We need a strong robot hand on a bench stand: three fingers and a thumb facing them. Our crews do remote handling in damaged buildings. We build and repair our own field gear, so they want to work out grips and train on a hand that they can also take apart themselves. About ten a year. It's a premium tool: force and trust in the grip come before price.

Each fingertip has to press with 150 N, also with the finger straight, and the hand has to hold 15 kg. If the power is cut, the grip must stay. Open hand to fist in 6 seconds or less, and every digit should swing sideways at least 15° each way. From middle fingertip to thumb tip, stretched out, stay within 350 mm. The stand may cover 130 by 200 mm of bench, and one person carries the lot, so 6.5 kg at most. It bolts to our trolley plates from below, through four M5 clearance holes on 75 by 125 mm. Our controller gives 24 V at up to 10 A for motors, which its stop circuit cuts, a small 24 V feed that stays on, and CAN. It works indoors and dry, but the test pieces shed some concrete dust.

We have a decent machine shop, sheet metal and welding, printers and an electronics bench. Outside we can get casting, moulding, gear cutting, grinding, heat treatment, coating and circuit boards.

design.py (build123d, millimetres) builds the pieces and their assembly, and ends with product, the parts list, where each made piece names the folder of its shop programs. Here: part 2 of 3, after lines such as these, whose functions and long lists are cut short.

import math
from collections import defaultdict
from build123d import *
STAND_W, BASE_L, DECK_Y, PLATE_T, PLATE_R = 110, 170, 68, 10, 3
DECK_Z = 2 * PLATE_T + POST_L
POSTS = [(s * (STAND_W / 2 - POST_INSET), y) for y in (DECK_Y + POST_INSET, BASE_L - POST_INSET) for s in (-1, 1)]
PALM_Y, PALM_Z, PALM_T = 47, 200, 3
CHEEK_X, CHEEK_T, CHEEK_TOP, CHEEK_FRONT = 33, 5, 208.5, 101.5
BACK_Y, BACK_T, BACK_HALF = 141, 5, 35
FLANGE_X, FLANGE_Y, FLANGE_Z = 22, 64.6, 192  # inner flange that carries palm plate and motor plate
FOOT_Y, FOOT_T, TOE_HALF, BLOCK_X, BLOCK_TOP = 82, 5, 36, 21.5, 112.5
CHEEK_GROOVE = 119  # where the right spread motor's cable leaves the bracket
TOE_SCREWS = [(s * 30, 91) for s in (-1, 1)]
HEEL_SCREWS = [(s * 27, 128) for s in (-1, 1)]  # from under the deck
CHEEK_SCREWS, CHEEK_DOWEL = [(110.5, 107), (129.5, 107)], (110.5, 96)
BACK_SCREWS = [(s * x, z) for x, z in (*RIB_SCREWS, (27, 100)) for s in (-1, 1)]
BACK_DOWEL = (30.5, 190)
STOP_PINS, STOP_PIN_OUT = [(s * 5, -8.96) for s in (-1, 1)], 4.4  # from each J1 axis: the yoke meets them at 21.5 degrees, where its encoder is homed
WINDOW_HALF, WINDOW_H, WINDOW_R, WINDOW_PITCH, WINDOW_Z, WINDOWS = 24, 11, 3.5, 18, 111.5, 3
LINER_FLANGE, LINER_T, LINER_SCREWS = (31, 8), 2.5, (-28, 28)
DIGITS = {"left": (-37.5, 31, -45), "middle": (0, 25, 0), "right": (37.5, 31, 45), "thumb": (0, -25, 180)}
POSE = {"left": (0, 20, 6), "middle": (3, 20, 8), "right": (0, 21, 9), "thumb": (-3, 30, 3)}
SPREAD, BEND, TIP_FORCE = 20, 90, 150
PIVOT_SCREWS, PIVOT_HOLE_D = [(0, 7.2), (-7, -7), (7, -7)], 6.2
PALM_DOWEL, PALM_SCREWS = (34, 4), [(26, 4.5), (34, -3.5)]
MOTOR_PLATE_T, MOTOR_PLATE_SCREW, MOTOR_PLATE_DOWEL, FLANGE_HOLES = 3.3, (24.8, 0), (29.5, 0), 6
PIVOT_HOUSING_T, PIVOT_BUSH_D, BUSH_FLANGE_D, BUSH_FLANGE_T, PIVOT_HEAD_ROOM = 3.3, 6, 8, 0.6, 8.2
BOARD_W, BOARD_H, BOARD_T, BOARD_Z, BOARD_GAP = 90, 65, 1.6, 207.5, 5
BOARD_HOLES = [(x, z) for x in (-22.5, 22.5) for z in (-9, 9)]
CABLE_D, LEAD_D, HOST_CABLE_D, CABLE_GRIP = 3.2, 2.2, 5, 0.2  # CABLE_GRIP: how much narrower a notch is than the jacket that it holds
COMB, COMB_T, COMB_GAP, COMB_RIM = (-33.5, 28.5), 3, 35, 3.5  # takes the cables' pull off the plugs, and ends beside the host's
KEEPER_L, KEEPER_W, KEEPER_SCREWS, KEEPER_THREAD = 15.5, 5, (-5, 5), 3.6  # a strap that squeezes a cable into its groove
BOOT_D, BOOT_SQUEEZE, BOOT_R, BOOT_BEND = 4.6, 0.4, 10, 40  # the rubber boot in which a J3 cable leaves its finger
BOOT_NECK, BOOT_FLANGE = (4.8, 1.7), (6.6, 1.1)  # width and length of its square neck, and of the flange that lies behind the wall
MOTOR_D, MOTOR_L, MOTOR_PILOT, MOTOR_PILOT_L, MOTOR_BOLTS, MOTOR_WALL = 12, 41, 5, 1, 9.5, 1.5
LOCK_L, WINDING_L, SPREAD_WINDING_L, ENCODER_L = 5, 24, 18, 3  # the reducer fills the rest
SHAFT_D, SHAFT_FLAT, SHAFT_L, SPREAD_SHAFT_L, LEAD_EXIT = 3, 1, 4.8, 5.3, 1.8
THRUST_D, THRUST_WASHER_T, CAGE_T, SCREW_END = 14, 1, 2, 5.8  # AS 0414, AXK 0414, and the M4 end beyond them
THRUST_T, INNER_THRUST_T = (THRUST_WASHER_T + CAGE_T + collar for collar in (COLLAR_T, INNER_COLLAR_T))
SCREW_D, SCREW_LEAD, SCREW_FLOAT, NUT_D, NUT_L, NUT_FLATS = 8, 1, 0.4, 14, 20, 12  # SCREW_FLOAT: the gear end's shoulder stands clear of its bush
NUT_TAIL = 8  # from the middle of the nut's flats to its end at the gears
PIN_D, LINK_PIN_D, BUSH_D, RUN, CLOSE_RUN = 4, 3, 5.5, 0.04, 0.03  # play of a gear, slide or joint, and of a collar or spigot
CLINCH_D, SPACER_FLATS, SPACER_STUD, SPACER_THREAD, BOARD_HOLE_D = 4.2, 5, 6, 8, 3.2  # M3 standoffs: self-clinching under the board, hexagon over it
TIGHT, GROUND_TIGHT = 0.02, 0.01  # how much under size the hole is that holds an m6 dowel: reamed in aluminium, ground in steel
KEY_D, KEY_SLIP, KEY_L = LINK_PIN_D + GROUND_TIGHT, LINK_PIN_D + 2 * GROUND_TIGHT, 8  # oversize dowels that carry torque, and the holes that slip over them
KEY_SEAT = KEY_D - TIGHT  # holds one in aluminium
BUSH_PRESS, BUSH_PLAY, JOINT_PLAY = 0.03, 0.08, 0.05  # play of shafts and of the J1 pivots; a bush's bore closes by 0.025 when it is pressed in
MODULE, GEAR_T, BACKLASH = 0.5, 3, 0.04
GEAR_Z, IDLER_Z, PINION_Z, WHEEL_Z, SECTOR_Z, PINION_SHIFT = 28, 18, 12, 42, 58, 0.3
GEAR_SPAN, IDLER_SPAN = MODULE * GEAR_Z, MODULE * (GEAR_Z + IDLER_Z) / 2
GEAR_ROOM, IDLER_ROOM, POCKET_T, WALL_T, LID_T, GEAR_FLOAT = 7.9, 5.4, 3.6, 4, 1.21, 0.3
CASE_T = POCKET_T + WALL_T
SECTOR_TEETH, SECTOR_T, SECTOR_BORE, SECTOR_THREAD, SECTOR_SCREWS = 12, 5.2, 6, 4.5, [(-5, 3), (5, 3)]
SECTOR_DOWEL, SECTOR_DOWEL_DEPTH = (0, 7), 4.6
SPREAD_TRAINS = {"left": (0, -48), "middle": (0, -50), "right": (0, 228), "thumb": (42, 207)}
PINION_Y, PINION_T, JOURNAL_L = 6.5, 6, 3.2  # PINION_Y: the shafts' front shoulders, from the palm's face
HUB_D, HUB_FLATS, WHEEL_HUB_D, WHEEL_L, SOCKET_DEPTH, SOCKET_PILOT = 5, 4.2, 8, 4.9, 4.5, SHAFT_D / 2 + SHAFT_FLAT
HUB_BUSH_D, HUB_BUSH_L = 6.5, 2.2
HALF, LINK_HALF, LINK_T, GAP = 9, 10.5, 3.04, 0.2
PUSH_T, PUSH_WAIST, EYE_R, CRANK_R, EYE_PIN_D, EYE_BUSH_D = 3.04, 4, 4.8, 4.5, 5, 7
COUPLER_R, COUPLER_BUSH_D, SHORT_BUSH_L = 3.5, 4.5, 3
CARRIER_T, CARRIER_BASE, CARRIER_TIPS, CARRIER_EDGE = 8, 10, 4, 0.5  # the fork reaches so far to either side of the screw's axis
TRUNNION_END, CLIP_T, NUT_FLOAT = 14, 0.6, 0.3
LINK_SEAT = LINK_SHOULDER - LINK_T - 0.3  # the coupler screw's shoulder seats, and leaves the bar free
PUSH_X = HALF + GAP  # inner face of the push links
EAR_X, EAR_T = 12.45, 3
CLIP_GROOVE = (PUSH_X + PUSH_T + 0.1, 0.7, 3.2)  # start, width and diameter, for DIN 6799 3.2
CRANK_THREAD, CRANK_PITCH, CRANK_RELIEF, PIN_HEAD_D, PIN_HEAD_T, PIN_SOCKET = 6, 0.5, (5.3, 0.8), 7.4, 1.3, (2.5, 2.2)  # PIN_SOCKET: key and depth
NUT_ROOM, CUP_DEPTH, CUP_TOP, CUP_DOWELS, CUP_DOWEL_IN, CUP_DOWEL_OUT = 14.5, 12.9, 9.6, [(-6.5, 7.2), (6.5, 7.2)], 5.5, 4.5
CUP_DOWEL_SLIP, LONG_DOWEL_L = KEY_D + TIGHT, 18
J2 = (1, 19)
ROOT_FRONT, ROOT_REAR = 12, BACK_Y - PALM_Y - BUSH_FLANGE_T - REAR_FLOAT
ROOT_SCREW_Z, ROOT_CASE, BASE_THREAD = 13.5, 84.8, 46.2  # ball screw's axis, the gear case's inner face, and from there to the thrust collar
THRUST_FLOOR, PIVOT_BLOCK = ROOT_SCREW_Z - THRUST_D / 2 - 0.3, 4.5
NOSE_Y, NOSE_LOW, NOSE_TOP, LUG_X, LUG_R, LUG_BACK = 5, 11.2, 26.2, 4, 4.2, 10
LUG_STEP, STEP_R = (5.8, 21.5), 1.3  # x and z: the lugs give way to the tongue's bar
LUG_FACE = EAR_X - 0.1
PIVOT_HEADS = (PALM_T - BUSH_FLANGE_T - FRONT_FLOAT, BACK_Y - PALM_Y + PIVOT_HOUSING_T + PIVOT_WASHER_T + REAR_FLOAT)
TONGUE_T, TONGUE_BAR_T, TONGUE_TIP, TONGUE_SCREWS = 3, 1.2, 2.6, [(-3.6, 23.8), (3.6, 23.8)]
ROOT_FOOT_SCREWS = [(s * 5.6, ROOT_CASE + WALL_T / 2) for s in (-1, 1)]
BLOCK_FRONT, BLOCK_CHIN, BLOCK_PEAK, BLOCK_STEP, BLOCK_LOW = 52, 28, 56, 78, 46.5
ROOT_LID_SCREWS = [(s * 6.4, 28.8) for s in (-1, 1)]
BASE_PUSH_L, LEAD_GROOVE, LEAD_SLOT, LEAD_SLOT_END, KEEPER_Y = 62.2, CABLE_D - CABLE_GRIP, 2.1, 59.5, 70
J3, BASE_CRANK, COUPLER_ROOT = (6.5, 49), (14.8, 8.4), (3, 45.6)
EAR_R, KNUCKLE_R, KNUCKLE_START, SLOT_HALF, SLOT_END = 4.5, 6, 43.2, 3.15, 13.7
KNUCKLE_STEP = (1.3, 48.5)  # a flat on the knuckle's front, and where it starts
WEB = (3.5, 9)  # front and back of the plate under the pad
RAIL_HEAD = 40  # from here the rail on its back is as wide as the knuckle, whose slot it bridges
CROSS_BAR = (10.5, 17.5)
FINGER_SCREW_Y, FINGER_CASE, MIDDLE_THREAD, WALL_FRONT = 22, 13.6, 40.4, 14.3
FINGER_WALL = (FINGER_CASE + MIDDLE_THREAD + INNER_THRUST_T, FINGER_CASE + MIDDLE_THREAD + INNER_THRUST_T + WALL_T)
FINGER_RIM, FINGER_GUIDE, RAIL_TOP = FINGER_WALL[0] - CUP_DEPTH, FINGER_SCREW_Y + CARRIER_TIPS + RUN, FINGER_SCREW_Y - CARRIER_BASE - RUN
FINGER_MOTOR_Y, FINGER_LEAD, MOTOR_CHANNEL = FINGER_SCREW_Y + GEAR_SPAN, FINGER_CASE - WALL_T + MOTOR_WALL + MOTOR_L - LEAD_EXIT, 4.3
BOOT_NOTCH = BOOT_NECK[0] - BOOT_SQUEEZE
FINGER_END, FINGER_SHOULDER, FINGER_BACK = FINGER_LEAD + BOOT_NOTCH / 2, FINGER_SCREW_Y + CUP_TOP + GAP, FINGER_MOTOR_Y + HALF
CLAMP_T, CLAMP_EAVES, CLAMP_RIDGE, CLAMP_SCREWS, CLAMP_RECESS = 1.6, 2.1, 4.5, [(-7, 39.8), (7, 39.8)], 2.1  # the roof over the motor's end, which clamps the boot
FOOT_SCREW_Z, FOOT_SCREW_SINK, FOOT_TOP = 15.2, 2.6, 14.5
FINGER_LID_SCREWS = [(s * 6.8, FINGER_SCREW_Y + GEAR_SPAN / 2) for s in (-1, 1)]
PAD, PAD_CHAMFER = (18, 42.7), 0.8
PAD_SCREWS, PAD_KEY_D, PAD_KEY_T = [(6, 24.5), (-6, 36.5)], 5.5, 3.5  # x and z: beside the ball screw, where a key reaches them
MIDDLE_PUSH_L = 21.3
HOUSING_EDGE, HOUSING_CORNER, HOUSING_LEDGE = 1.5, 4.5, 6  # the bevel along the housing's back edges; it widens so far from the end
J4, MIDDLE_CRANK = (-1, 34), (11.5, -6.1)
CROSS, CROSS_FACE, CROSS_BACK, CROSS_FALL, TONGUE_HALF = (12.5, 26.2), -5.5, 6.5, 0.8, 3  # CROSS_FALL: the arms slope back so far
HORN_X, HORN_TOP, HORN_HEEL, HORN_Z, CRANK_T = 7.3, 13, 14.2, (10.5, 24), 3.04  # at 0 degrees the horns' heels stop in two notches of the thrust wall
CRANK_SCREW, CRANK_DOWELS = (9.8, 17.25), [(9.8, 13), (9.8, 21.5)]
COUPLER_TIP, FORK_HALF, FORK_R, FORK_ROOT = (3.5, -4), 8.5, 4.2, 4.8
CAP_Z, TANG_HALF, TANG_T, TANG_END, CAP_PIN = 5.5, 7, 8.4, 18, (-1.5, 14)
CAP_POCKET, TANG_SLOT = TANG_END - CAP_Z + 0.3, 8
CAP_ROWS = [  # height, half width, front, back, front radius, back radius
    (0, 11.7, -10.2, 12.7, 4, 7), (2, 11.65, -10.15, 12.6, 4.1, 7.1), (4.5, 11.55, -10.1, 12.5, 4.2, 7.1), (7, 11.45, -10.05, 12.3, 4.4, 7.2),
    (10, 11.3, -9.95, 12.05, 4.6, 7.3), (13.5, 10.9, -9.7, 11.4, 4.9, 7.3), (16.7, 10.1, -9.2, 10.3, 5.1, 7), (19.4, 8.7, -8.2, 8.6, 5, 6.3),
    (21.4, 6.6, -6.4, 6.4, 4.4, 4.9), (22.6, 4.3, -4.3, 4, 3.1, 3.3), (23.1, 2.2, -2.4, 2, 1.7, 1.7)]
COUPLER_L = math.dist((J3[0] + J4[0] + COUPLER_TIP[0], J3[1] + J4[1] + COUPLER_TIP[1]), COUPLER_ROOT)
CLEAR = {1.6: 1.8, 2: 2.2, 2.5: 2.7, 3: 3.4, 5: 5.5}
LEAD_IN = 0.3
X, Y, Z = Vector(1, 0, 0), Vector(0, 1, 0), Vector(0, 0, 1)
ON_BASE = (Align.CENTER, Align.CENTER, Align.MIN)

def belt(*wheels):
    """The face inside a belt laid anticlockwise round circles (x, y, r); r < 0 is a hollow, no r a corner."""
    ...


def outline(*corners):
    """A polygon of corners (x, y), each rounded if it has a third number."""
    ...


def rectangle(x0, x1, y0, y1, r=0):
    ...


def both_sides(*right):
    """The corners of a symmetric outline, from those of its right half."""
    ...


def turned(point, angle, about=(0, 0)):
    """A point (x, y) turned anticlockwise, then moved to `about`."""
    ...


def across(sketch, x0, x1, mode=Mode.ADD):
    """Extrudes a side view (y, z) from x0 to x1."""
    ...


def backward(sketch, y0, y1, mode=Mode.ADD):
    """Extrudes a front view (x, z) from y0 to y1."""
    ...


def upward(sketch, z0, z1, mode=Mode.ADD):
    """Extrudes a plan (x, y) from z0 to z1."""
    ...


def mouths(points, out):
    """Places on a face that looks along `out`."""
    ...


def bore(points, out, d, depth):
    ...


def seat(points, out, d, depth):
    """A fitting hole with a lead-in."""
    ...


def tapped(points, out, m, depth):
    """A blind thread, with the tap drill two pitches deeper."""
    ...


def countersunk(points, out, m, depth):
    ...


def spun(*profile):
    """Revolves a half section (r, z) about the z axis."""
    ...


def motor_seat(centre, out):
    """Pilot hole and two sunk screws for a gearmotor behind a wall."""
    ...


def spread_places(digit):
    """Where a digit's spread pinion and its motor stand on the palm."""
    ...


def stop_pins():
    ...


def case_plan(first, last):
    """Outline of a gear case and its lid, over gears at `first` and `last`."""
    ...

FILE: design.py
# The fingers' pins rock in bought bushes to ISO 3547, steel-backed and lined with PTFE: pin, seat and length. These bear 140 MPa moving and 250 at rest;
# 150 N at a fingertip puts 40 to 70 MPa on them, and three fingers put up to 165 on those of the locked thumb
LINED_BUSHES = {
    "Ear bush": (PIN_D, BUSH_D, SHORT_BUSH_L),
    "Eye bush": (EYE_PIN_D, EYE_BUSH_D, SHORT_BUSH_L),
    "Knuckle bush": (PIN_D, BUSH_D, 2 * TONGUE_HALF),
    "Coupler bush": (LINK_PIN_D, COUPLER_BUSH_D, SHORT_BUSH_L),
}
# Bronze bushes: length, seat, bore, and the chamfer of the bore. All are greased
BUSHES = {
    "Hub bush": (HUB_BUSH_L, HUB_BUSH_D, HUB_D + JOINT_PLAY, 0.15),
    "Pinion bush": (PIVOT_HOUSING_T, BUSH_D, PIN_D + BUSH_PLAY, LEAD_IN),
    "Screw bush": (WALL_T - 0.1, BUSH_D, PIN_D + BUSH_PLAY, LEAD_IN),
    "Pivot bush": (PIVOT_HOUSING_T, PIVOT_BUSH_D, PIN_D + JOINT_PLAY, LEAD_IN),
}


def bush(name, flange=0.0):
    """It is pressed in with z = 0 first; a flange lies beyond its length."""
    length, outside, hole, mouth = BUSHES[name]
    r, inner, end = (outside + BUSH_PRESS) / 2, hole / 2, length + flange
    rim = [(BUSH_FLANGE_D / 2, length), (BUSH_FLANGE_D / 2, end)] if flange else []
    with BuildPart() as part:
        spun((inner, mouth), (inner + mouth, 0), (r - 0.15, 0), (r, 0.3), (r, length), *rim, (inner + mouth, end), (inner, end - mouth))
    return part.part


def make_hub_bush():
    return bush("Hub bush")


def make_pinion_bush():
    return bush("Pinion bush")


def make_screw_bush():
    return bush("Screw bush")


def make_pivot_bush():
    return bush("Pivot bush", BUSH_FLANGE_T)


# Proximal link
def make_proximal_link():
    (w0, w1), (c0, c1), (front, back) = FINGER_WALL, CROSS_BAR, WEB
    nose, neck, cup_top, blend = J3[0] - KNUCKLE_R, J3[0] + KNUCKLE_R, FINGER_SCREW_Y + CUP_TOP, 3
    hollow = (WALL_FRONT - blend, J3[1] + math.sqrt((KNUCKLE_R + blend) ** 2 - (WALL_FRONT - blend - J3[0]) ** 2) + 0.05, -blend)
    with BuildPart() as part:
        across(belt((front, c0), (back, c0), (back, FINGER_RIM), (neck, FINGER_RIM), (*J3, KNUCKLE_R), (nose, KNUCKLE_START), (front, KNUCKLE_START)), -LINK_HALF, LINK_HALF)
        across(belt((nose, FINGER_RIM), (cup_top, FINGER_RIM), (cup_top, w1), (WALL_FRONT, w1), hollow, (*J3, KNUCKLE_R)), -HALF, HALF)
        backward(outline(*both_sides((SLOT_HALF, c1), (SLOT_HALF, RAIL_HEAD, 4.2), (LINK_HALF, RAIL_HEAD), (LINK_HALF, FINGER_RIM))), back, RAIL_TOP)  # guides the fork
        across(rectangle(front, back, c0, c1), -EAR_X, EAR_X)
        for s in (-1, 1):
            across(belt((0, 0, EAR_R), (*BASE_CRANK, CRANK_R), (12, c1 - 2, 2), (front, c1), (front - 4, c0 + 1, -4)), s * EAR_X, s * (EAR_X + EAR_T))
            seat([(s * (EAR_X + EAR_T), 0, 0)], X * s, BUSH_D, EAR_T)
            bore([(s * (EAR_X + EAR_T), *BASE_CRANK)], X * s, CRANK_THREAD, EAR_T)  # M6 x 0.5
            bore([(s * LINK_HALF, *COUPLER_ROOT)], X * s, 2, LINK_HALF)  # M2
            seat([(s * LINK_HALF, *COUPLER_ROOT)], X * s, LINK_PIN_D, LINK_SEAT)
            upward(rectangle(s * (HORN_X - GAP), s * 2 * HALF, J3[0], J3[0] + HORN_HEEL + 2.3, 2.1), J3[1] + HORN_Z[0], w1, Mode.SUBTRACT)
        across(rectangle(0, *KNUCKLE_STEP, w1), -LINK_HALF, LINK_HALF, Mode.SUBTRACT)
        upward(rectangle(-SLOT_HALF, SLOT_HALF, -5, SLOT_END, 1.7), KNUCKLE_START, w1, Mode.SUBTRACT)
        seat([(LINK_HALF, *J3)], X, PIN_D - GROUND_TIGHT, 2 * LINK_HALF)
        bore([(0, FINGER_SCREW_Y, FINGER_RIM)], -Z, NUT_ROOM, CUP_DEPTH)
        backward(rectangle(-MOTOR_CHANNEL, MOTOR_CHANNEL, 0, FINGER_END + 2, 2.1), FINGER_SCREW_Y + 5, cup_top, Mode.SUBTRACT)  # clears the motor's end
        seat([(0, FINGER_SCREW_Y, w1)], Z, BUSH_D, WALL_T)
        seat([(x, FINGER_SCREW_Y + y, w1) for x, y in CUP_DOWELS], Z, LINK_PIN_D, w1 - FINGER_RIM)
        bore([(x, front, z) for x, z in PAD_SCREWS], -Y, PAD_KEY_D + GAP, PAD_KEY_T)
        bore([(x, back, z) for x, z in PAD_SCREWS], Y, CLEAR[2], back - front)
        bore([(0, front, FOOT_SCREW_Z)], -Y, CLEAR[2.5], back - front)
        backward(belt((0, 0, 2.6), (0, FOOT_SCREW_Z, 2.6)), front, front + FOOT_SCREW_SINK, Mode.SUBTRACT)
    return part.part


def make_proximal_pad():
    with BuildPart() as part:
        backward(rectangle(-LINK_HALF, LINK_HALF, *PAD), 0, WEB[0])
        chamfer(part.faces().sort_by(Axis.Y)[0].edges(), PAD_CHAMFER)
        with mouths([(x, WEB[0], z) for x, z in PAD_SCREWS], Y):
            Cylinder(PAD_KEY_D / 2, PAD_KEY_T, align=ON_BASE)
        tapped([(x, WEB[0] + PAD_KEY_T, z) for x, z in PAD_SCREWS], Y, 2, 4.7)
    return part.part


def bevel_back(size, z0, z1):
    """Takes off the two back edges of a finger."""
    for s in (-1, 1):
        upward(outline((s * (HALF - size), FINGER_BACK), (s * HALF, FINGER_BACK), (s * HALF, FINGER_BACK - size)), z0, z1, Mode.SUBTRACT)


def make_finger_housing():
    start, back, (c0, c1) = FINGER_CASE - CASE_T, FINGER_BACK, CROSS_BAR
    floor, end, room = start + POCKET_T, FINGER_END, BOOT_FLANGE[0] / 2 + STEP_R
    with BuildPart() as part:
        across(outline((FINGER_SCREW_Y - HALF, start), (back, start), (back, end), (FINGER_SHOULDER, end), (FINGER_SHOULDER, FINGER_RIM),
                       (FINGER_GUIDE, FINGER_RIM), (FINGER_GUIDE, FINGER_CASE, 3.5), (FOOT_TOP, FINGER_CASE, 3.5), (FOOT_TOP, c1 - GAP), (WEB[1], c1 - GAP),
                       (WEB[1], c0), (FINGER_SCREW_Y - HALF, c0 - 2.5, 3.5)), -HALF, HALF)
        bevel_back(HOUSING_EDGE, start, end)
        bevel_back(HOUSING_CORNER, end - HOUSING_LEDGE, end)
        bore([(0, FINGER_SCREW_Y, FINGER_RIM)], Z, NUT_ROOM, FINGER_RIM - FINGER_CASE)  # the fork slides on the lands beside this groove
        bore([(0, FINGER_SCREW_Y, start), (0, FINGER_MOTOR_Y, start)], -Z, 2 * GEAR_ROOM, POCKET_T)
        motor_seat((0, FINGER_MOTOR_Y, floor), -Z)
        bore([(0, FINGER_MOTOR_Y, end)], Z, MOTOR_D + 0.1, end - floor - MOTOR_WALL)
        seat([(0, FINGER_SCREW_Y, floor)], -Z, BUSH_D, WALL_T)
        seat([(x, FINGER_SCREW_Y + y, FINGER_RIM) for x, y in CUP_DOWELS], Z, CUP_DOWEL_SLIP, CUP_DOWEL_OUT + 1)
        tapped([(x, y, start) for x, y in FINGER_LID_SCREWS], -Z, 1.6, 4.5)
        bore([(0, WEB[1], FOOT_SCREW_Z)], -Y, 2.5, FINGER_SCREW_Y - WEB[1])  # M2.5
        upward(rectangle(-BOOT_NOTCH / 2, BOOT_NOTCH / 2, FINGER_MOTOR_Y, back), end - BOOT_NOTCH, end, Mode.SUBTRACT)
        upward(rectangle(-room, room, FINGER_MOTOR_Y, back - BOOT_NECK[1], STEP_R), end - BOOT_NOTCH, end, Mode.SUBTRACT)
        tapped([(x, y, end) for x, y in CLAMP_SCREWS], Z, 1.6, 4.2)
    return part.part


def make_cable_clamp():
    """Closes the housing's end, and squeezes boot and cable into their notch."""
    with BuildPart() as part:
        across(outline((FINGER_SHOULDER, 0), (FINGER_BACK, 0), (FINGER_BACK, CLAMP_EAVES), (FINGER_MOTOR_Y, CLAMP_RIDGE), (FINGER_SHOULDER, CLAMP_RIDGE)), -HALF, HALF)
        bevel_back(HOUSING_CORNER, 0, CLAMP_RIDGE)
        for x, y in CLAMP_SCREWS:
            upward(rectangle(x - math.copysign(CLAMP_RECESS, x), 2 * x, y - CLAMP_RECESS, 2 * y, CLAMP_RECESS), CLAMP_T, CLAMP_RIDGE, Mode.SUBTRACT)
        bore([(x, y, CLAMP_T) for x, y in CLAMP_SCREWS], Z, CLEAR[1.6], CLAMP_T)
    return part.part


def make_finger_lid():
    with BuildPart() as part:
        upward(case_plan(FINGER_SCREW_Y, FINGER_MOTOR_Y), 0, LID_T)
        bore([(x, y, LID_T) for x, y in FINGER_LID_SCREWS], Z, CLEAR[1.6], LID_T)
    return part.part


# Middle and distal links
def make_middle_link():
    with BuildPart() as part:
        across(belt((0, 0, -CROSS_FACE), (CROSS_BACK, HORN_Z[0] - 4), (CROSS_BACK, HORN_Z[1] + 4), (*J4, J4[0] - CROSS_FACE)), -TONGUE_HALF, TONGUE_HALF)
        across(outline((CROSS_FACE, CROSS[0]), (CROSS_BACK, HORN_Z[0]), (CROSS_BACK, HORN_Z[1]), (2, CROSS[1]), (CROSS_FACE, CROSS[1])), -LINK_HALF, LINK_HALF)
        for s in (-1, 1):
            across(outline((CROSS_BACK, HORN_Z[0]), (HORN_HEEL, HORN_Z[0], 1), (HORN_TOP, HORN_Z[1], 1), (CROSS_BACK, HORN_Z[1])), s * HORN_X, s * EAR_X)
            upward(outline((s * TONGUE_HALF, CROSS_FACE), (s * LINK_HALF, CROSS_FACE), (s * LINK_HALF, CROSS_FACE + CROSS_FALL)), HORN_Z[0], CROSS[1], Mode.SUBTRACT)
            bore([(s * EAR_X, *CRANK_SCREW)], X * s, 2, EAR_X - HORN_X)  # M2
            seat([(s * EAR_X, y, z) for y, z in CRANK_DOWELS], X * s, KEY_SEAT, EAR_X - HORN_X)
            for (y, z), way in (((0, 0), -1), (J4, 1)):  # lead-ins round the tongues' ends
                r = y - CROSS_FACE
                bevel = outline((s * TONGUE_HALF, y + way * (r - LEAD_IN)), (s * TONGUE_HALF, y + way * (r + 1)), (s * (TONGUE_HALF - LEAD_IN - 1), y + way * (r + 1)))
                revolve(Plane.XY.offset(z) * bevel, Axis((0, y, z), X), 180, mode=Mode.SUBTRACT)
        seat([(TONGUE_HALF, 0, 0), (TONGUE_HALF, *J4)], X, BUSH_D, 2 * TONGUE_HALF)
    return part.part


def crank_plan():
    return belt((*MIDDLE_CRANK, CRANK_R), (HORN_TOP - 2, HORN_Z[1] - 2, 2), (CROSS_BACK + 2.1, HORN_Z[1] - 2, 2), (CROSS_BACK + 5.1, 6, 5))


def make_right_crank_plate():
    with BuildPart() as part:
        upward(crank_plan(), 0, CRANK_T)
        bore([(*MIDDLE_CRANK, CRANK_T)], Z, CRANK_THREAD, CRANK_T)  # M6 x 0.5
        seat([(x, y, 0) for x, y in CRANK_DOWELS], -Z, KEY_SLIP, CRANK_T)
        countersunk([(*CRANK_SCREW, CRANK_T)], Z, 2, CRANK_T)
    return part.part


def make_left_crank_plate():
    with BuildPart() as part:
        add(make_right_crank_plate())
        mirror(about=Plane.YZ, mode=Mode.REPLACE)
    return part.part


def make_distal_core():
    with BuildPart() as part:
        across(belt((0, 0, FORK_R), (*COUPLER_TIP, 2.8), (7.5, CAP_Z), (-FORK_R, CAP_Z)), -FORK_HALF, FORK_HALF)
        with mouths([(-LINK_HALF, *COUPLER_TIP)], X):
            Cylinder(2.8, 2 * LINK_HALF, align=ON_BASE)
        upward(rectangle(-TANG_HALF, TANG_HALF, -TANG_T / 2, TANG_T / 2, 2.2), CAP_Z, TANG_END)
        upward(rectangle(-SLOT_HALF, SLOT_HALF, -10, 10), -10, FORK_ROOT, Mode.SUBTRACT)
        upward(rectangle(-SLOT_HALF, SLOT_HALF, -10, 10), TANG_SLOT, TANG_END, Mode.SUBTRACT)
        seat([(FORK_HALF, 0, 0)], X, PIN_D - GROUND_TIGHT, 2 * FORK_HALF)
        for s in (-1, 1):
            bore([(s * LINK_HALF, *COUPLER_TIP)], X * s, 2, LINK_HALF)  # M2
            seat([(s * LINK_HALF, *COUPLER_TIP)], X * s, LINK_PIN_D, LINK_SEAT)
        seat([(-TANG_HALF, *CAP_PIN)], -X, 2, 2 * TANG_HALF)
    return part.part


def cap_section(height, half, front, back, front_r, back_r):
    return Plane.XY.offset(height) * outline(*both_sides((half, front, front_r), (half, back, back_r)))


def make_fingertip_cap():
    with BuildPart() as part:
        loft([cap_section(*row) for row in CAP_ROWS])
        w, t = TANG_HALF + 0.05, TANG_T / 2 + 0.05
        upward(rectangle(-w, w, -t, t, 2.1), 0, CAP_POCKET, Mode.SUBTRACT)
        bore([(-CAP_ROWS[0][1] - 1, CAP_PIN[0], CAP_PIN[1] - CAP_Z)], -X, 2, CAP_ROWS[0][1])
    return part.part


# Bought parts. Standard ones have their catalogue sizes; those of the gearmotors and ball nuts are assumed
def cap_screw(m, length):
    head = {1.6: 3, 2: 3.8, 2.5: 4.5, 3: 5.5, 5: 8.5}[m] / 2
    with BuildPart() as part:
        spun((0, m), (head - m / 12, m), (head, 0.9 * m), (head, 0), (m / 2, 0), (m / 2, 0.12 * m - length), (0.38 * m, -length), (0, -length))
        with BuildSketch(Plane.XY.offset(m)):
            RegularPolygon({1.6: 1.5, 2: 1.5, 2.5: 2, 3: 2.5, 5: 4}[m] / 2, 6, major_radius=False)
        extrude(amount=-0.55 * m, mode=Mode.SUBTRACT)
    return part.part


def sunk_screw(length):
    with BuildPart() as part:
        spun((0, 0), (2.24, 0), (1, -1.24), (1, 0.2 - length), (0.8, -length), (0, -length))
        with BuildSketch():
            RegularPolygon(0.65, 6, major_radius=False)
        extrude(amount=-0.85, mode=Mode.SUBTRACT)
    return part.part


def small_sunk_screw(length):
    """M1.6, with a cross recess."""
    with BuildPart() as part:
        spun((0, 0), (1.5, 0), (1.5, -0.3), (0.8, -1), (0.8, 0.2 - length), (0.6, -length), (0, -length))
        for w, h in ((0.8, 0.2), (0.2, 0.8)):
            upward(rectangle(-w, w, -h, h), -0.7, 0, Mode.SUBTRACT)
    return part.part


def hexagon_standoff(length):
    with BuildPart() as part:
        with BuildSketch():
            RegularPolygon(SPACER_FLATS / 2, 6, major_radius=False)
        extrude(amount=length)
        spun((0, 0), (1.5, 0), (1.5, LEAD_IN - SPACER_STUD), (1.5 - LEAD_IN, -SPACER_STUD), (0, -SPACER_STUD))
        bore([(0, 0, length)], Z, 3, SPACER_THREAD)
    return part.part


def cable_boot():
    """Its neck lies in the housing's wall, behind y = 0; from there it bends toward -z."""
    (neck, wall), (flange, thick) = BOOT_NECK, BOOT_FLANGE
    with BuildPart() as part:
        with BuildSketch(Plane.XZ):
            Circle(BOOT_D / 2)
            Circle(CABLE_D / 2, mode=Mode.SUBTRACT)
        revolve(axis=Axis((0, 0, -BOOT_R), -X), revolution_arc=BOOT_BEND)
        backward(rectangle(-neck / 2, neck / 2, -neck / 2, neck / 2), -wall, 0)
        backward(rectangle(-flange / 2, flange / 2, -neck / 2, neck / 2), -wall - thick, -wall)
        bore([(0, 0, 0)], Y, CABLE_D, wall + thick)
    return part.part


def lined_bush(name):
    """As it sits in its seat."""
    pin, outside, length = LINED_BUSHES[name]
    return ring(pin + RUN, outside + TIGHT, 0, length, 0.2)


def shoulder_screw(d, shoulder, m, thread, head, high):
    with BuildPart() as part:
        spun((0, high), (head / 2 - 0.3, high), (head / 2, high - 0.3), (head / 2, 0), (d / 2, 0), (d / 2, 0.1 - shoulder), (d / 2 - 0.1, -shoulder),
             (m / 2, -shoulder), (m / 2, LEAD_IN - shoulder - thread), (m / 2 - LEAD_IN, -shoulder - thread), (0, -shoulder - thread))
        with BuildSketch(Plane.XY.offset(high)):
            RegularPolygon(1, 6, major_radius=False)
        extrude(amount=-0.7 * high, mode=Mode.SUBTRACT)
    return part.part


def dowel(d, length):
    with BuildPart() as part:
        Cylinder(d / 2, length, align=ON_BASE)
        chamfer(part.edges().filter_by(GeomType.CIRCLE), d / 10)
    return part.part


def spring_pin(length):
    """2 mm across, as it sits in its hole."""
    with BuildPart() as part:
        add(ring(1.2, 2, 0, length, 0.2))
        upward(rectangle(0, 2, -0.1, 0.1), 0, length, Mode.SUBTRACT)
    return part.part


def ring(inside, outside, z0, z1, edge=0.0):
    a, b = inside / 2, outside / 2
    with BuildPart() as part:
        spun((a, z0), *([(b - edge, z0), (b, z0 + edge), (b, z1 - edge), (b - edge, z1)] if edge else [(b, z0), (b, z1)]), (a, z1))
    return part.part


def locknut():
    with BuildPart() as part:
        with BuildSketch():
            RegularPolygon(3.5, 6, major_radius=False)
        extrude(amount=3.2)
        spun((0, 3.2), (3.3, 3.2), (3.3, 4.5), (2.8, 5), (0, 5))
        bore([(0, 0, 5)], Z, 4, 5)
    return part.part


def e_clip():
    with BuildPart() as part:
        add(ring(3.2, 7, 0, CLIP_T))
        upward(outline((0, 1.3), (4, 1.5), (4, -1.5), (0, -1.3)), 0, CLIP_T, Mode.SUBTRACT)
    return part.part


def gearmotor_case(winding):
    """Face at z = 0; behind it lock, reducer, motor and encoder cap, which the cable leaves."""
    r, length = MOTOR_D / 2, MOTOR_L
    seams = [p for z in (-LOCK_L, winding + ENCODER_L - length, ENCODER_L - length) for p in ((r, z + 0.15), (r - 0.15, z), (r, z - 0.15))]
    with BuildPart() as part:
        spun((SHAFT_D / 2 + 0.02, -4), (SHAFT_D / 2 + 0.02, MOTOR_PILOT_L), (MOTOR_PILOT / 2, MOTOR_PILOT_L), (MOTOR_PILOT / 2, 0), (r, 0), *seams, (r, -length), (0, -length), (0, -4))
        bore([(s * MOTOR_BOLTS / 2, 0, 0) for s in (-1, 1)], Z, 1.6, 3.5)
    return part.part


def shaft_end(start, end, flat_from):
    """A 3 mm shaft along z, with a flat from `flat_from` to its chamfered end."""
    r, way = SHAFT_D / 2, math.copysign(1, end - start)
    spun((0, start), (r, start), (r, end - way * LEAD_IN), (r - LEAD_IN, end), (0, end))
    upward(rectangle(SHAFT_FLAT, SHAFT_D, -SHAFT_D, SHAFT_D), *sorted((flat_from, end)), Mode.SUBTRACT)


def gearmotor_shaft(length, flat_from):
    with BuildPart() as part:
        shaft_end(-4, length, flat_from)
    return part.part


def ball_screw(length):
    """From the gear case's inner face (z = 0): thread up to `length`, thrust journal and M4 end along +z."""
    r, j, gear = SCREW_D / 2, PIN_D / 2, -WALL_T - GEAR_FLOAT
    end = length + INNER_THRUST_T + WALL_T + THRUST_T + SCREW_END
    with BuildPart() as part:
        shaft_end(gear, gear - GEAR_T, gear)
        spun((0, gear), (j - LEAD_IN, gear), (j, gear + LEAD_IN), (j, SCREW_FLOAT), (r - 0.3, SCREW_FLOAT), (r, SCREW_FLOAT + 0.3), (r, length - 0.3), (r - 0.3, length),
             (j, length), (j, end - 0.5), (j - 0.5, end), (0, end))
    return part.part


def ball_nut():
    """A sleeve about z, with two flats about z = 0 for the fork."""
    with BuildPart() as part:
        add(ring(SCREW_D + 0.04, NUT_D, -NUT_TAIL, NUT_L - NUT_TAIL, 0.3))
        for s in (-1, 1):
            across(rectangle(-NUT_D, NUT_D, -(CARRIER_T + RUN) / 2, (CARRIER_T + RUN) / 2), s * NUT_FLATS / 2, s * NUT_D, Mode.SUBTRACT)
    return part.part


# Assembly: every copy is entered with its body and place; the steps of the order are entered as it goes.
PLACES, BODIES = defaultdict(list), defaultdict(list)

JOINS, JOINTS, STOPS, LOOPS, COUPLES, DRIVES, TOOLS, CABLES, ORDER = [], [], [], [], [], [], [], [], []

# The 12 x 24 bending motors are taken to give 2.7 mN m at 0.6 A and 38,000 rpm, 4.2 mN m at 0.9 A for short periods, and 48,000 rpm unloaded.
# Their three-stage reducer (125:1) and lock pass on 68% of the torque, and gears, bearings, screw, fork and pins 66% of that: 0.95 kN on the push links, 1.48 at the peak.
# At the shortest lever arms, 11.8 and 10.3 mm, that is 11.2 / 17.4 N m at J2, and 10.3 / 16 at J3, which has no idler and loses 5% less.
# A nut has two ball circuits and bears 3.3 kN at rest: 150 N at a fingertip puts 1.3 kN on it, and three such fingers 2.6 kN on the locked thumb's.
# The 12 x 18 spread motors give 1.5 mN m, or 2.3 for short periods, and their reducer and lock pass on 60%. Two spur stages give 16.9:1, so that the gearmotor
# gives 0.31 N m, or 0.36 at the peak; the driver limits J1's peak and speed. "brake" stands for the no-back lock, which needs no current
RATINGS = {
    "J1": {"rated": 4.7, "peak": 5.5, "speed": 40, "brake": True},
    "J2": {"rated": 11, "peak": 17, "speed": 18, "brake": True},
    "J3": {"rated": 10, "peak": 15, "speed": 22, "brake": True},
}


def at(frame, origin, z_dir=Z, x_dir=None):
    return frame * Plane(origin=origin, x_dir=x_dir, z_dir=z_dir).location


def point(frame, where=(0, 0, 0)):
    return [round(v, 4) for v in (frame * Pos(*where)).position]


def way(frame, direction):
    return [round(v, 6) for v in (frame * Pos(*direction)).position - frame.position]


def enter(piece, body, place):
    PLACES[piece].append(place)
    BODIES[body].append(f"{piece}-{len(PLACES[piece])}")
    return BODIES[body][-1]


class Group:
    """A sub-assembly that is built aside; directions are given in its frame."""

    def __init__(self, name, frame):
        self.name, self.frame, self.steps = name, frame, []

    def seen_from(self, frame):
        """The same group, with places and directions given in another frame."""
        other = Group(self.name, frame)
        other.steps = self.steps
        return other

    def put(self, copies, *moves):
        """Adds copies or a finished group; `moves` lead from their place outward."""
        if isinstance(copies, Group):
            ORDER.append({"group": copies.name, "steps": copies.steps})
            copies = "@" + copies.name
        step = {"put": copies if isinstance(copies, list) else [copies]}
        if len(moves) == 1:
            step |= {"from": way(self.frame, moves[0].normalized()), "travel": round(moves[0].length, 1)}
        elif moves:
            step["path"] = [way(self.frame, move) for move in moves]
        self.steps.append(step)
        return copies

    def add(self, piece, body, place, *moves):
        return self.put(enter(piece, body, self.frame * place), *moves)

    def screws(self, piece, body, seats, out, travel=16):
        return self.put([enter(piece, body, at(self.frame, p, out)) for p in seats], out * travel)

    def pin(self, piece, body, end, out, *into):
        """Presses a pin in; `end` is its inner end."""
        copy = self.add(piece, body, Plane(origin=end, z_dir=out).location, out * 26)
        JOINS.extend([copy, other, "press"] for other in into)

    def bush(self, piece, body, ends, out, into):
        """Presses bushes in; `ends` are their inner ends."""
        JOINS.extend([copy, into, "press"] for copy in self.screws(piece, body, ends, out, 10))

    def gearmotor(self, kind, body, rotor, face, twist, screw, grip):
        """A gearmotor on its wall: case and shaft go in from behind, two screws from the front through `grip` of the wall."""
        place = self.frame * face
        case, shaft = self.put([enter(f"{kind} gearmotor", body, place), enter(f"{kind} gearmotor shaft", rotor, place * Rot(0, 0, twist))], Vector(way(face, Z * -50)))
        self.screws(screw, body, [point(face, (s * MOTOR_BOLTS / 2, 0, grip)) for s in (-1, 1)], Vector(way(face, Z)))
        return case, shaft

    def keeper(self, body, place):
        """Screws a strap down over a cable."""
        self.add("Cable keeper", body, place, Z * 6)
        self.screws("Sunk screw M1.6x4", body, [point(place, (x, 0, LID_T)) for x in KEEPER_SCREWS], Z)

    def gear(self, body, face, twist):
        """Slides a gear onto the flat of a shaft, up to its shoulder; the lid keeps it there."""
        return self.add("Drive gear", body, face * Pos(0, 0, MOTOR_WALL + GEAR_FLOAT) * Rot(0, 0, twist), Vector(way(face, Z * 14)))


def hinge(name, on, moves, frame, where, axis, **more):
    JOINTS.append({"name": name, "type": "hinge", "on": on, "moves": moves, "at": point(frame, where), "axis": way(frame, axis), **more})


def loop(link, other, frame, where):
    LOOPS.append({"between": [link, other], "at": point(frame, where), "axis": way(frame, X)})


def base_nut(bend):
    """How far the J2 carrier stands from its gear case."""
    y, z = turned(BASE_CRANK, bend, J2)
    return ROOT_CASE - y - math.sqrt(BASE_PUSH_L**2 - (z - ROOT_SCREW_Z) ** 2)


def middle_nut(bend):
    y, z = turned(MIDDLE_CRANK, bend, J3)
    return z - math.sqrt(MIDDLE_PUSH_L**2 - (y - FINGER_SCREW_Y) ** 2) - FINGER_CASE


def tip_bend(bend):
    """J4 as the couplers set it."""
    y, z = turned((COUPLER_ROOT[0] - J3[0], COUPLER_ROOT[1] - J3[1]), -bend, (-J4[0], -J4[1]))
    span, crank = math.hypot(y, z), math.hypot(*COUPLER_TIP)
    return math.degrees(math.atan2(z, y) + math.acos((span**2 + crank**2 - COUPLER_L**2) / (2 * span * crank)) - math.atan2(COUPLER_TIP[1], COUPLER_TIP[0]))


def screw_drive(group, name, link, body, axis, thread, nut_at, bend, crank, housing, fasten):
    """Ball screw, gears and gearmotor of a bending joint. `axis`: z along the screw from the gear case's inner face, y toward the motor."""
    base = name.endswith("J2")
    local = group.seen_from(group.frame * axis)
    screw_body, nut_body, idler_body, rotor = (f"{name} {part}" for part in ("screw", "nut", "idler", "motor"))
    kind, span, travel, wall = "Base" if base else "Middle", 2 * IDLER_SPAN if base else GEAR_SPAN, nut_at(bend), thread + INNER_THRUST_T
    rim = wall - CUP_DEPTH

    def thrust_bearing(into, side, *moves):
        """Washer, needle cage and collar on one side of the wall."""
        face = at(Pos(), (0, 0, wall + WALL_T * (side > 0)), Z * side, X)
        race = face * Pos(0, 0, THRUST_WASHER_T + CAGE_T)
        if side < 0:
            into.add("Inner collar", screw_body, race, *moves)
        into.put([enter("Thrust bearing seat washer", body, into.frame * face), enter("Thrust bearing cage", screw_body, into.frame * face)], *moves)
        if side > 0:
            into.add("Thrust collar", screw_body, race, *moves)

    local.bush("Screw bush", body, [(0, 0, wall + (WALL_T - 0.05 if base else 0.05))], -Z if base else Z, link)
    for x, y in CUP_DOWELS:
        if base:
            local.pin("Root cup dowel", body, (x, y, rim + CUP_DOWEL_IN), -Z, link)
        else:
            local.pin("Finger cup dowel", body, (x, y, rim - CUP_DOWEL_OUT), Z, link)
    spindle = Group(f"{name} spindle", local.frame)
    screw, nut = spindle.put([enter(f"{kind} ball screw", screw_body, local.frame), enter(f"{kind} ball nut", nut_body, local.frame * Pos(0, 0, travel))])
    spindle.add("Nut carrier", nut_body, at(Pos(), (0, 0, travel), X, -Z), Y * -16)
    thrust_bearing(spindle, -1, Z * 25)
    if base:  # the yoke's nose leaves no room to thread the outer bearing on: it is laid in first
        thrust_bearing(local, 1, Y * 25)
    local.put(spindle, Z * -80)
    if not base:
        thrust_bearing(local, 1, Z * 16)
    local.add("Locknut", screw_body, Pos(0, 0, wall + WALL_T + THRUST_T), Z * (SCREW_END + GAP), Y * 25)  # takes the play out of both thrust bearings

    case = Group(f"{name} gear case", local.frame)
    shell = case.put(enter(f"{housing} housing", body, group.frame))
    case.bush("Screw bush", body, [(0, 0, -0.05)], -Z, shell)
    face, twist = at(Pos(), (0, span, MOTOR_WALL - WALL_T), -Z, X), 0 if base else 180 / GEAR_Z
    motor = case.gearmotor("Bend", body, rotor, face, twist, "Sunk screw M1.6x4", MOTOR_WALL)
    on_shell = case.seen_from(group.frame)
    if base:
        case.pin("Dowel 3x10", body, (0, IDLER_SPAN, 10 + GAP - CASE_T), -Z, shell)
        on_shell.keeper(body, Pos(0, KEEPER_Y, BLOCK_PEAK))
    else:
        on_shell.add("Cable boot", body, Pos(0, FINGER_BACK, FINGER_LEAD), Z * 12)
        on_shell.add("Cable clamp", body, Pos(0, 0, FINGER_END), Z * 10)
        on_shell.screws("Screw M1.6x5", body, [(x, y, FINGER_END + CLAMP_T) for x, y in CLAMP_SCREWS], Z)
    local.put(case, Z * -65)
    fasten()

    gears, train = [local.gear(screw_body, Pos(0, -span, 0) * face, 0)], [(screw_body, GEAR_Z, 0)]
    if base:
        gears.append(local.add("Idler gear", idler_body, at(Pos(), (0, IDLER_SPAN, -WALL_T - GAP / 2), -Z, X), Z * -14))
        train.append((idler_body, IDLER_Z, IDLER_SPAN))
    gears.append(local.gear(rotor, face, twist))
    train.append((rotor, GEAR_Z, span))
    first = ROOT_SCREW_Z if base else FINGER_SCREW_Y
    lid, lid_screw, places = ("Root lid", "Sunk screw M1.6x4", ROOT_LID_SCREWS) if base else ("Finger lid", "Screw M1.6x5", FINGER_LID_SCREWS)
    local.add(lid, body, Pos(0, -first, -CASE_T) * Rot(0, 180, 0), Z * -10)
    local.screws(lid_screw, body, [(x, y - first, -CASE_T - LID_T) for x, y in places], -Z)

    JOINTS.append({"name": nut_body, "type": "slide", "on": body, "moves": nut_body, "at": point(local.frame, (0, 0, travel)), "axis": way(local.frame, Z),
                   "range": [round(nut_at(0) - travel - 0.01, 2), round(rim - CARRIER_T / 2 - travel, 2)]})
    for wheel, _, y in train:
        hinge(wheel, body, wheel, local.frame, (0, y, -WALL_T), Z)
    COUPLES.append({"follows": screw_body, "drive": nut_body, "ratio": -360 / SCREW_LEAD, "between": [screw, nut], "unit": True})
    for k in range(1, len(train)):
        COUPLES.append({"follows": train[k][0], "drive": train[k - 1][0], "ratio": -train[k - 1][1] / train[k][1], "between": [gears[k], gears[k - 1]]})

    toward = Vector((axis.inverse() * Pos(0, *crank)).position) - Z * travel
    for s, side in ((-1, "a"), (1, "b")):
        push = f"{name} push link {side}"
        eyes = Group(push, at(local.frame, (s * PUSH_X, 0, travel), X * s, toward))
        ends = [(x, 0, PUSH_T - SHORT_BUSH_L) for x in (0, BASE_PUSH_L if base else MIDDLE_PUSH_L)]
        eyes.bush("Eye bush", push, ends, Z, eyes.add(f"{kind} push link", push, Pos()))
        local.put(eyes, X * s * 14)
        local.add("E-clip", nut_body, at(Pos(), (s * (CLIP_GROOVE[0] + 0.05), 0, travel), X * s, -Y), Y * 10)
        hinge(push, nut_body, push, local.frame, (s * (PUSH_X + PUSH_T / 2), 0, travel), X)
    return motor


def digit_frames(digit):
    (x, z, rest), (spread, base, middle) = DIGITS[digit], POSE[digit]
    root = Pos(x, PALM_Y, PALM_Z + z) * Rot(0, rest + spread, 0)
    proximal = root * Pos(0, *J2) * Rot(base, 0, 0)
    mid = proximal * Pos(0, *J3) * Rot(middle, 0, 0)
    return root, proximal, mid, mid * Pos(0, *J4) * Rot(tip_bend(middle), 0, 0)


def build_digit(digit):
    """One finger or the thumb, from its sector to its cap."""
    (spread, base_bend, middle_bend), (R, P, M, D) = POSE[digit], digit_frames(digit)
    root, proximal, middle, distal = (f"{digit} {link}" for link in ("root", "proximal", "middle", "distal"))
    hinge(f"{digit} J1", "frame", root, R, (0, 0, 0), Y, range=[-SPREAD - spread, SPREAD - spread])
    hinge(f"{digit} J2", root, proximal, P, (0, 0, 0), X, range=[-base_bend, BEND - base_bend])
    hinge(f"{digit} J3", proximal, middle, M, (0, 0, 0), X, range=[-middle_bend, BEND - middle_bend])
    hinge(f"{digit} J4", middle, distal, D, (0, 0, 0), X, range=[math.floor(-tip_bend(middle_bend)), math.ceil(tip_bend(BEND) - tip_bend(middle_bend))])

    tip = Group(f"{digit} tip", D)
    core = tip.add("Distal core", distal, Pos())
    cap = tip.add("Fingertip cap", distal, Pos(0, 0, CAP_Z), Z * 16)
    tip.pin("Spring pin 2x12", distal, (1, *CAP_PIN), -X, core)  # driven on into the tang, it frees the cap

    outer = Group(f"{digit} outer links", M)
    cross = outer.add("Middle link", middle, Pos())
    outer.bush("Knuckle bush", middle, [(-TONGUE_HALF, y, z) for y, z in ((0, 0), J4)], X, cross)
    for s in (-1, 1):
        for y, z in CRANK_DOWELS:
            outer.pin("Oversize dowel", middle, (s * (EAR_X + CRANK_T - KEY_L), y, z), X * s, cross)
    outer.put(tip, Z * 15)
    outer.pin("Dowel 4x16", distal, (-8, *J4), X, core)

    finger = Group(f"{digit} finger", P)
    link = finger.add("Proximal link", proximal, Pos())
    for s in (-1, 1):
        finger.bush("Ear bush", proximal, [(s * EAR_X, 0, 0)], X * s, link)
    finger.add("Proximal pad", proximal, Pos(), Y * -14)
    finger.screws("Screw M2x6", proximal, [(x, WEB[1], z) for x, z in PAD_SCREWS], Y, 30)

    crank = turned(MIDDLE_CRANK, middle_bend, J3)
    motor = screw_drive(finger, f"{digit} J3", link, proximal, Pos(0, FINGER_SCREW_Y, FINGER_CASE), MIDDLE_THREAD, middle_nut, middle_bend, crank,
                        "Finger", lambda: finger.screws("Screw M2.5x8", proximal, [(0, WEB[0] + FOOT_SCREW_SINK, FOOT_SCREW_Z)], -Y, 20))
    STOPS.append({"joint": f"{digit} J3", "at": -middle_bend, "between": [cross, link]})
    DRIVES.append({"joint": f"{digit} J3", "by": list(motor), **RATINGS["J3"]})
    finger.put(outer, Y * -30)
    finger.pin("Dowel 4x20", proximal, (-10, *J3), X, link)
    eye = (P.inverse() * D * Pos(0, *COUPLER_TIP)).position
    for s, side in ((-1, "a"), (1, "b")):
        coupler, inner = f"{digit} coupler {side}", LINK_HALF + GAP
        bar = Group(coupler, at(P, (inner + LINK_T if s > 0 else -inner, *COUPLER_ROOT), -X, eye - Vector(0, *COUPLER_ROOT)))
        bar.bush("Coupler bush", coupler, [(x, 0, LINK_T - SHORT_BUSH_L) for x in (0, COUPLER_L)], Z, bar.add("Coupler bar", coupler, Pos()))
        finger.put(bar, X * s * 12)
        finger.screws("Coupler screw", proximal, [(s * (inner + LINK_T + 0.1), *COUPLER_ROOT)], X * s)
        finger.screws("Coupler screw", distal, [(s * (inner + LINK_T + 0.1), eye.Y, eye.Z)], X * s)
        hinge(coupler, proximal, coupler, P, (s * (inner + LINK_T / 2), *COUPLER_ROOT), X)
        loop(coupler, distal, D, (s * (inner + LINK_T / 2), *COUPLER_TIP))
        finger.add("Right crank plate" if s > 0 else "Left crank plate", middle, at(P.inverse() * M, (s * EAR_X, 0, 0), X * s, Y * s), X * s * 10)
        finger.screws("Sunk screw M2x8", middle, [(s * (EAR_X + CRANK_T), *turned(CRANK_SCREW, middle_bend, J3))], X * s)
        finger.screws("Crank pin", middle, [(s * (EAR_X + CRANK_T), *crank)], X * s)
        loop(f"{digit} J3 push link {side}", middle, M, (s * (PUSH_X + PUSH_T / 2), *MIDDLE_CRANK))

    whole = Group(digit, R)
    yoke = whole.add("Root yoke", root, Pos())
    whole.pin("Oversize dowel", root, (SECTOR_DOWEL[0], ROOT_FRONT + KEY_L / 2, SECTOR_DOWEL[1]), -Y, yoke)
    wheel = whole.add("Thumb sector" if digit == "thumb" else "Spread sector", root, Plane.XZ.offset(-ROOT_FRONT).location, Y * -18)
    whole.screws("Screw M2x6", root, [(x, ROOT_FRONT - SECTOR_T + 2.1, z) for x, z in SECTOR_SCREWS], -Y)
    whole.pin("Spring pin 2x6", root, (0, NOSE_Y - TONGUE_T + 6, J2[1]), -Y, yoke)
    whole.add("Root tongue", root, Plane.XZ.offset(-NOSE_Y).location, Y * -12)
    whole.screws("Screw M2x4", root, [(x, NOSE_Y - TONGUE_BAR_T, z) for x, z in TONGUE_SCREWS], -Y)
    crank = turned(BASE_CRANK, base_bend, J2)
    motor = screw_drive(whole, f"{digit} J2", yoke, root, at(Pos(), (0, ROOT_CASE, ROOT_SCREW_Z), -Y, X), BASE_THREAD, base_nut, base_bend, crank,
                        "Fluted root" if digit in ("left", "right") else "Root", lambda: whole.screws("Screw M2.5x14", root, [(x, y, -PIVOT_BLOCK) for x, y in ROOT_FOOT_SCREWS], -Z, 28))
    DRIVES.append({"joint": f"{digit} J2", "by": list(motor), **RATINGS["J2"]})
    STOPS.append({"joint": f"{digit} J2", "at": -base_bend, "between": [link, yoke]})
    whole.put(finger, Vector(0, *turned((0, 50), base_bend)))
    for s, side in ((-1, "a"), (1, "b")):
        whole.screws("Knuckle screw", root, [(s * (LUG_FACE + GAP + EAR_T), *J2)], X * s)
        whole.screws("Crank pin", proximal, [(s * (EAR_X + EAR_T), *crank)], X * s)
        loop(f"{digit} J2 push link {side}", proximal, P, (s * (PUSH_X + PUSH_T / 2), *BASE_CRANK))
    TOOLS.append({"on": cap, "at": point(D, (0, CAP_ROWS[5][2], CAP_Z + CAP_ROWS[5][0])), "payload_kg": 15 / len(DIGITS)})
    return whole, wheel


def build_spread_drives(hand):
    """Pinions and wheels go into their front bushes; the motor plate follows, with motors and motor pinions. Gives each digit's pinion."""
    motors, rear, pinions = Group("spread motors", Pos()), FLANGE_Y + MOTOR_PLATE_T, {}
    plate = motors.add("Motor plate", "frame", Pos(0, FLANGE_Y, PALM_Z))
    for piece, depth, places in zip(("Pinion bush", "Hub bush"), (MOTOR_PLATE_T, HUB_BUSH_L), zip(*map(spread_places, DIGITS))):
        motors.bush(piece, "frame", [(x, FLANGE_Y + depth, PALM_Z + z) for x, z in places], -Y, plate)
    for digit, (aside, toward) in SPREAD_TRAINS.items():
        shaft, rotor = f"{digit} J1 pinion", f"{digit} J1 motor"
        angle = aside - DIGITS[digit][2] + POSE[digit][0] * SECTOR_Z / PINION_Z
        twist = toward + 180 + (180 + (toward - angle) * WHEEL_Z) / PINION_Z
        first, second = (at(Pos(), (x, PALM_Y + PINION_Y, PALM_Z + z), Y, X) for x, z in spread_places(digit))
        pinions[digit] = hand.add("Spread pinion", shaft, first * Rot(0, 0, -angle), Y * 20)
        wheel = hand.add("Spread wheel", shaft, first * Rot(0, 0, -angle) * Pos(0, 0, PINION_T), Y * 12)
        motor = motors.gearmotor("Spread", "frame", rotor, at(second, (0, 0, rear - PALM_Y - PINION_Y), -Z, X), twist, "Screw M1.6x6", MOTOR_PLATE_T)
        driver = motors.add("Motor pinion", rotor, second * Rot(0, 0, -twist), Y * -12)
        hinge(shaft, "frame", shaft, first, (0, 0, 0), Z)
        hinge(rotor, "frame", rotor, second, (0, 0, PINION_T), Z)
        COUPLES.append({"follows": rotor, "drive": shaft, "ratio": -WHEEL_Z / PINION_Z, "between": [driver, wheel]})
        DRIVES.append({"joint": f"{digit} J1", "by": list(motor), **RATINGS["J1"]})
    hand.put(motors, Y * 18, Z * 70)
    hand.screws("Screw M3x8", "frame", [(s * MOTOR_PLATE_SCREW[0], rear, PALM_Z + MOTOR_PLATE_SCREW[1]) for s in (-1, 1)], Y, 16)
    return pinions


def build_hand():
    """The palm frame with its spread motors, four digits and the board."""
    hand, pivots, behind = Group("hand", Pos()), Group("pivots", Pos()), PALM_Y + PALM_T + PIVOT_HOUSING_T
    rests = {digit: Pos(x, PALM_Y, PALM_Z + z) * Rot(0, rest, 0) for digit, (x, z, rest) in DIGITS.items()}
    hand.add("Palm plate", "frame", Pos(0, PALM_Y, PALM_Z))
    shell = pivots.add("Pivot housing", "frame", Pos(0, PALM_Y + PALM_T, PALM_Z))
    pivots.bush("Pivot bush", "frame", [(x, behind, PALM_Z + z) for x, z, _ in DIGITS.values()], -Y, shell)
    pivots.bush("Pinion bush", "frame", [(x, behind, PALM_Z + z) for digit in DIGITS for x, z in spread_places(digit)], -Y, shell)
    hand.put(pivots, Y * 12)
    hand.screws("Screw M2x4", "frame", [point(rest, (x, 2, z)) for rest in rests.values() for x, z in PIVOT_SCREWS], -Y)
    cheeks = {s: hand.add(piece, "frame", Pos(), Y * 15) for s, piece in ((-1, "Left cheek"), (1, "Right cheek"))}
    for s, cheek in cheeks.items():
        hand.pin("Dowel 6x8", "frame", (s * PALM_DOWEL[0], PALM_Y + 8, PALM_Z + PALM_DOWEL[1]), -Y, cheek)
        hand.screws("Screw M2x6", "frame", [(s * x, PALM_Y + 2, PALM_Z + z) for x, z in PALM_SCREWS], -Y)
        hand.pin("Dowel 2x10", "frame", (s * MOTOR_PLATE_DOWEL[0], FLANGE_Y - 5, PALM_Z + MOTOR_PLATE_DOWEL[1]), Y, cheek)  # leads the motor plate in
    pinions = build_spread_drives(hand)
    hand.keeper("frame", Pos(CHEEK_X + CHEEK_T / 2, CHEEK_GROOVE, CHEEK_TOP) * Rot(0, 0, 90))

    back, rear = Group("back", Pos()), BACK_Y + BACK_T
    plate = back.add("Back plate", "frame", Pos())
    back.bush("Pivot bush", "frame", [(x, BACK_Y + PIVOT_HOUSING_T, PALM_Z + z) for x, z, _ in DIGITS.values()], -Y, plate)
    for x, z in stop_pins():
        back.pin("Dowel 4x10", "frame", (x, BACK_Y - STOP_PIN_OUT + 10, z), -Y, plate)
    for x, z in BOARD_HOLES:
        JOINS.append([back.add("Board spacer", "frame", at(Pos(), (x, BACK_Y, BOARD_Z + z), Y), Y * -14), plate, "press"])
    back.add("Window liner", "frame", at(Pos(), (0, rear, WINDOW_Z), Y, X), Y * 12)
    back.screws("Screw M2x6", "frame", [(x, rear + LINER_T, WINDOW_Z) for x in LINER_SCREWS], Y)
    hand.put(back, Y * 15)
    for s, cheek in cheeks.items():
        hand.pin("Dowel 3x10", "frame", (s * BACK_DOWEL[0], rear - 10, BACK_DOWEL[1]), Y, cheek)
    hand.screws("Screw M3x10", "frame", [(x, rear, z) for x, z in BACK_SCREWS if z > BLOCK_TOP], Y)

    for digit, rest in rests.items():
        whole, wheel = build_digit(digit)
        x, z = turned((0, 3), SPREAD_TRAINS[digit][0])  # the sector goes straight into mesh
        hand.put(whole, Vector(way(rest, Vector(x, 0, z))), Vector(way(rest, Z * 120)))
        hand.add("Pivot washer", "frame", at(rest, (0, BACK_Y - PALM_Y + PIVOT_HOUSING_T, 0), Y), Y * 10)
        for y, out in zip(PIVOT_HEADS, (-Y, Y)):
            hand.screws("Pivot screw", f"{digit} root", [point(rest, (0, y, 0))], out, 24)
        COUPLES.append({"follows": f"{digit} J1 pinion", "drive": f"{digit} J1", "ratio": -SECTOR_Z / PINION_Z, "between": [pinions[digit], wheel]})

    hand.add("Driver board", "frame", BOARD, Y * 12)
    hand.screws("Comb spacer", "frame", [point(BOARD, (x, y, BOARD_T)) for x, y in BOARD_HOLES], Y)
    hand.add("Cable comb", "frame", BOARD * Pos(0, 0, BOARD_T + COMB_GAP), Y * 12)
    hand.screws("Screw M3x8", "frame", [point(BOARD, (x, y, BOARD_T + COMB_GAP + COMB_T)) for x, y in BOARD_HOLES], Y)
    return hand


def build_stand():
    """Base, posts, deck and foot; the finished hand is lowered onto them."""
    stand, deck = Group("stand", Pos()), Group("deck", Pos())
    stand.add("Base plate", "frame", Pos())
    stand.screws("Post", "frame", [(x, y, PLATE_T) for x, y in POSTS], Z)
    stand.screws("Screw M5x12", "frame", [(x, y, 5.5) for x, y in POSTS], -Z, 20)
    deck.add("Deck plate", "frame", Pos(0, 0, DECK_Z - PLATE_T))
    foot = deck.add("Foot", "frame", Pos(), Z * 12)
    deck.screws("Screw M5x12", "frame", [(x, y, DECK_Z + FOOT_T) for x, y in TOE_SCREWS], Z, 45)
    deck.screws("Screw M5x12", "frame", [(x, y, DECK_Z - PLATE_T + 5.5) for x, y in HEEL_SCREWS], -Z, 20)
    stand.put(deck, Z * 15)
    stand.screws("Screw M5x12", "frame", [(x, y, DECK_Z - 5.5) for x, y in POSTS], Z, 55)
    stand.put(build_hand(), Z * 90)
    for s in (-1, 1):
        stand.pin("Dowel 4x10", "frame", (s * (CHEEK_X + CHEEK_T - 10), *CHEEK_DOWEL), X * s, foot)
        stand.screws("Screw M5x12", "frame", [(s * (CHEEK_X + CHEEK_T), y, z) for y, z in CHEEK_SCREWS], X * s, 30)
    stand.screws("Screw M3x10", "frame", [(x, BACK_Y + BACK_T, z) for x, z in BACK_SCREWS if z < BLOCK_TOP], Y, 36)
    ORDER.extend(stand.steps)


BOARD = Plane(origin=(0, BACK_Y + BACK_T + BOARD_GAP, BOARD_Z), x_dir=X, z_dir=Y).location
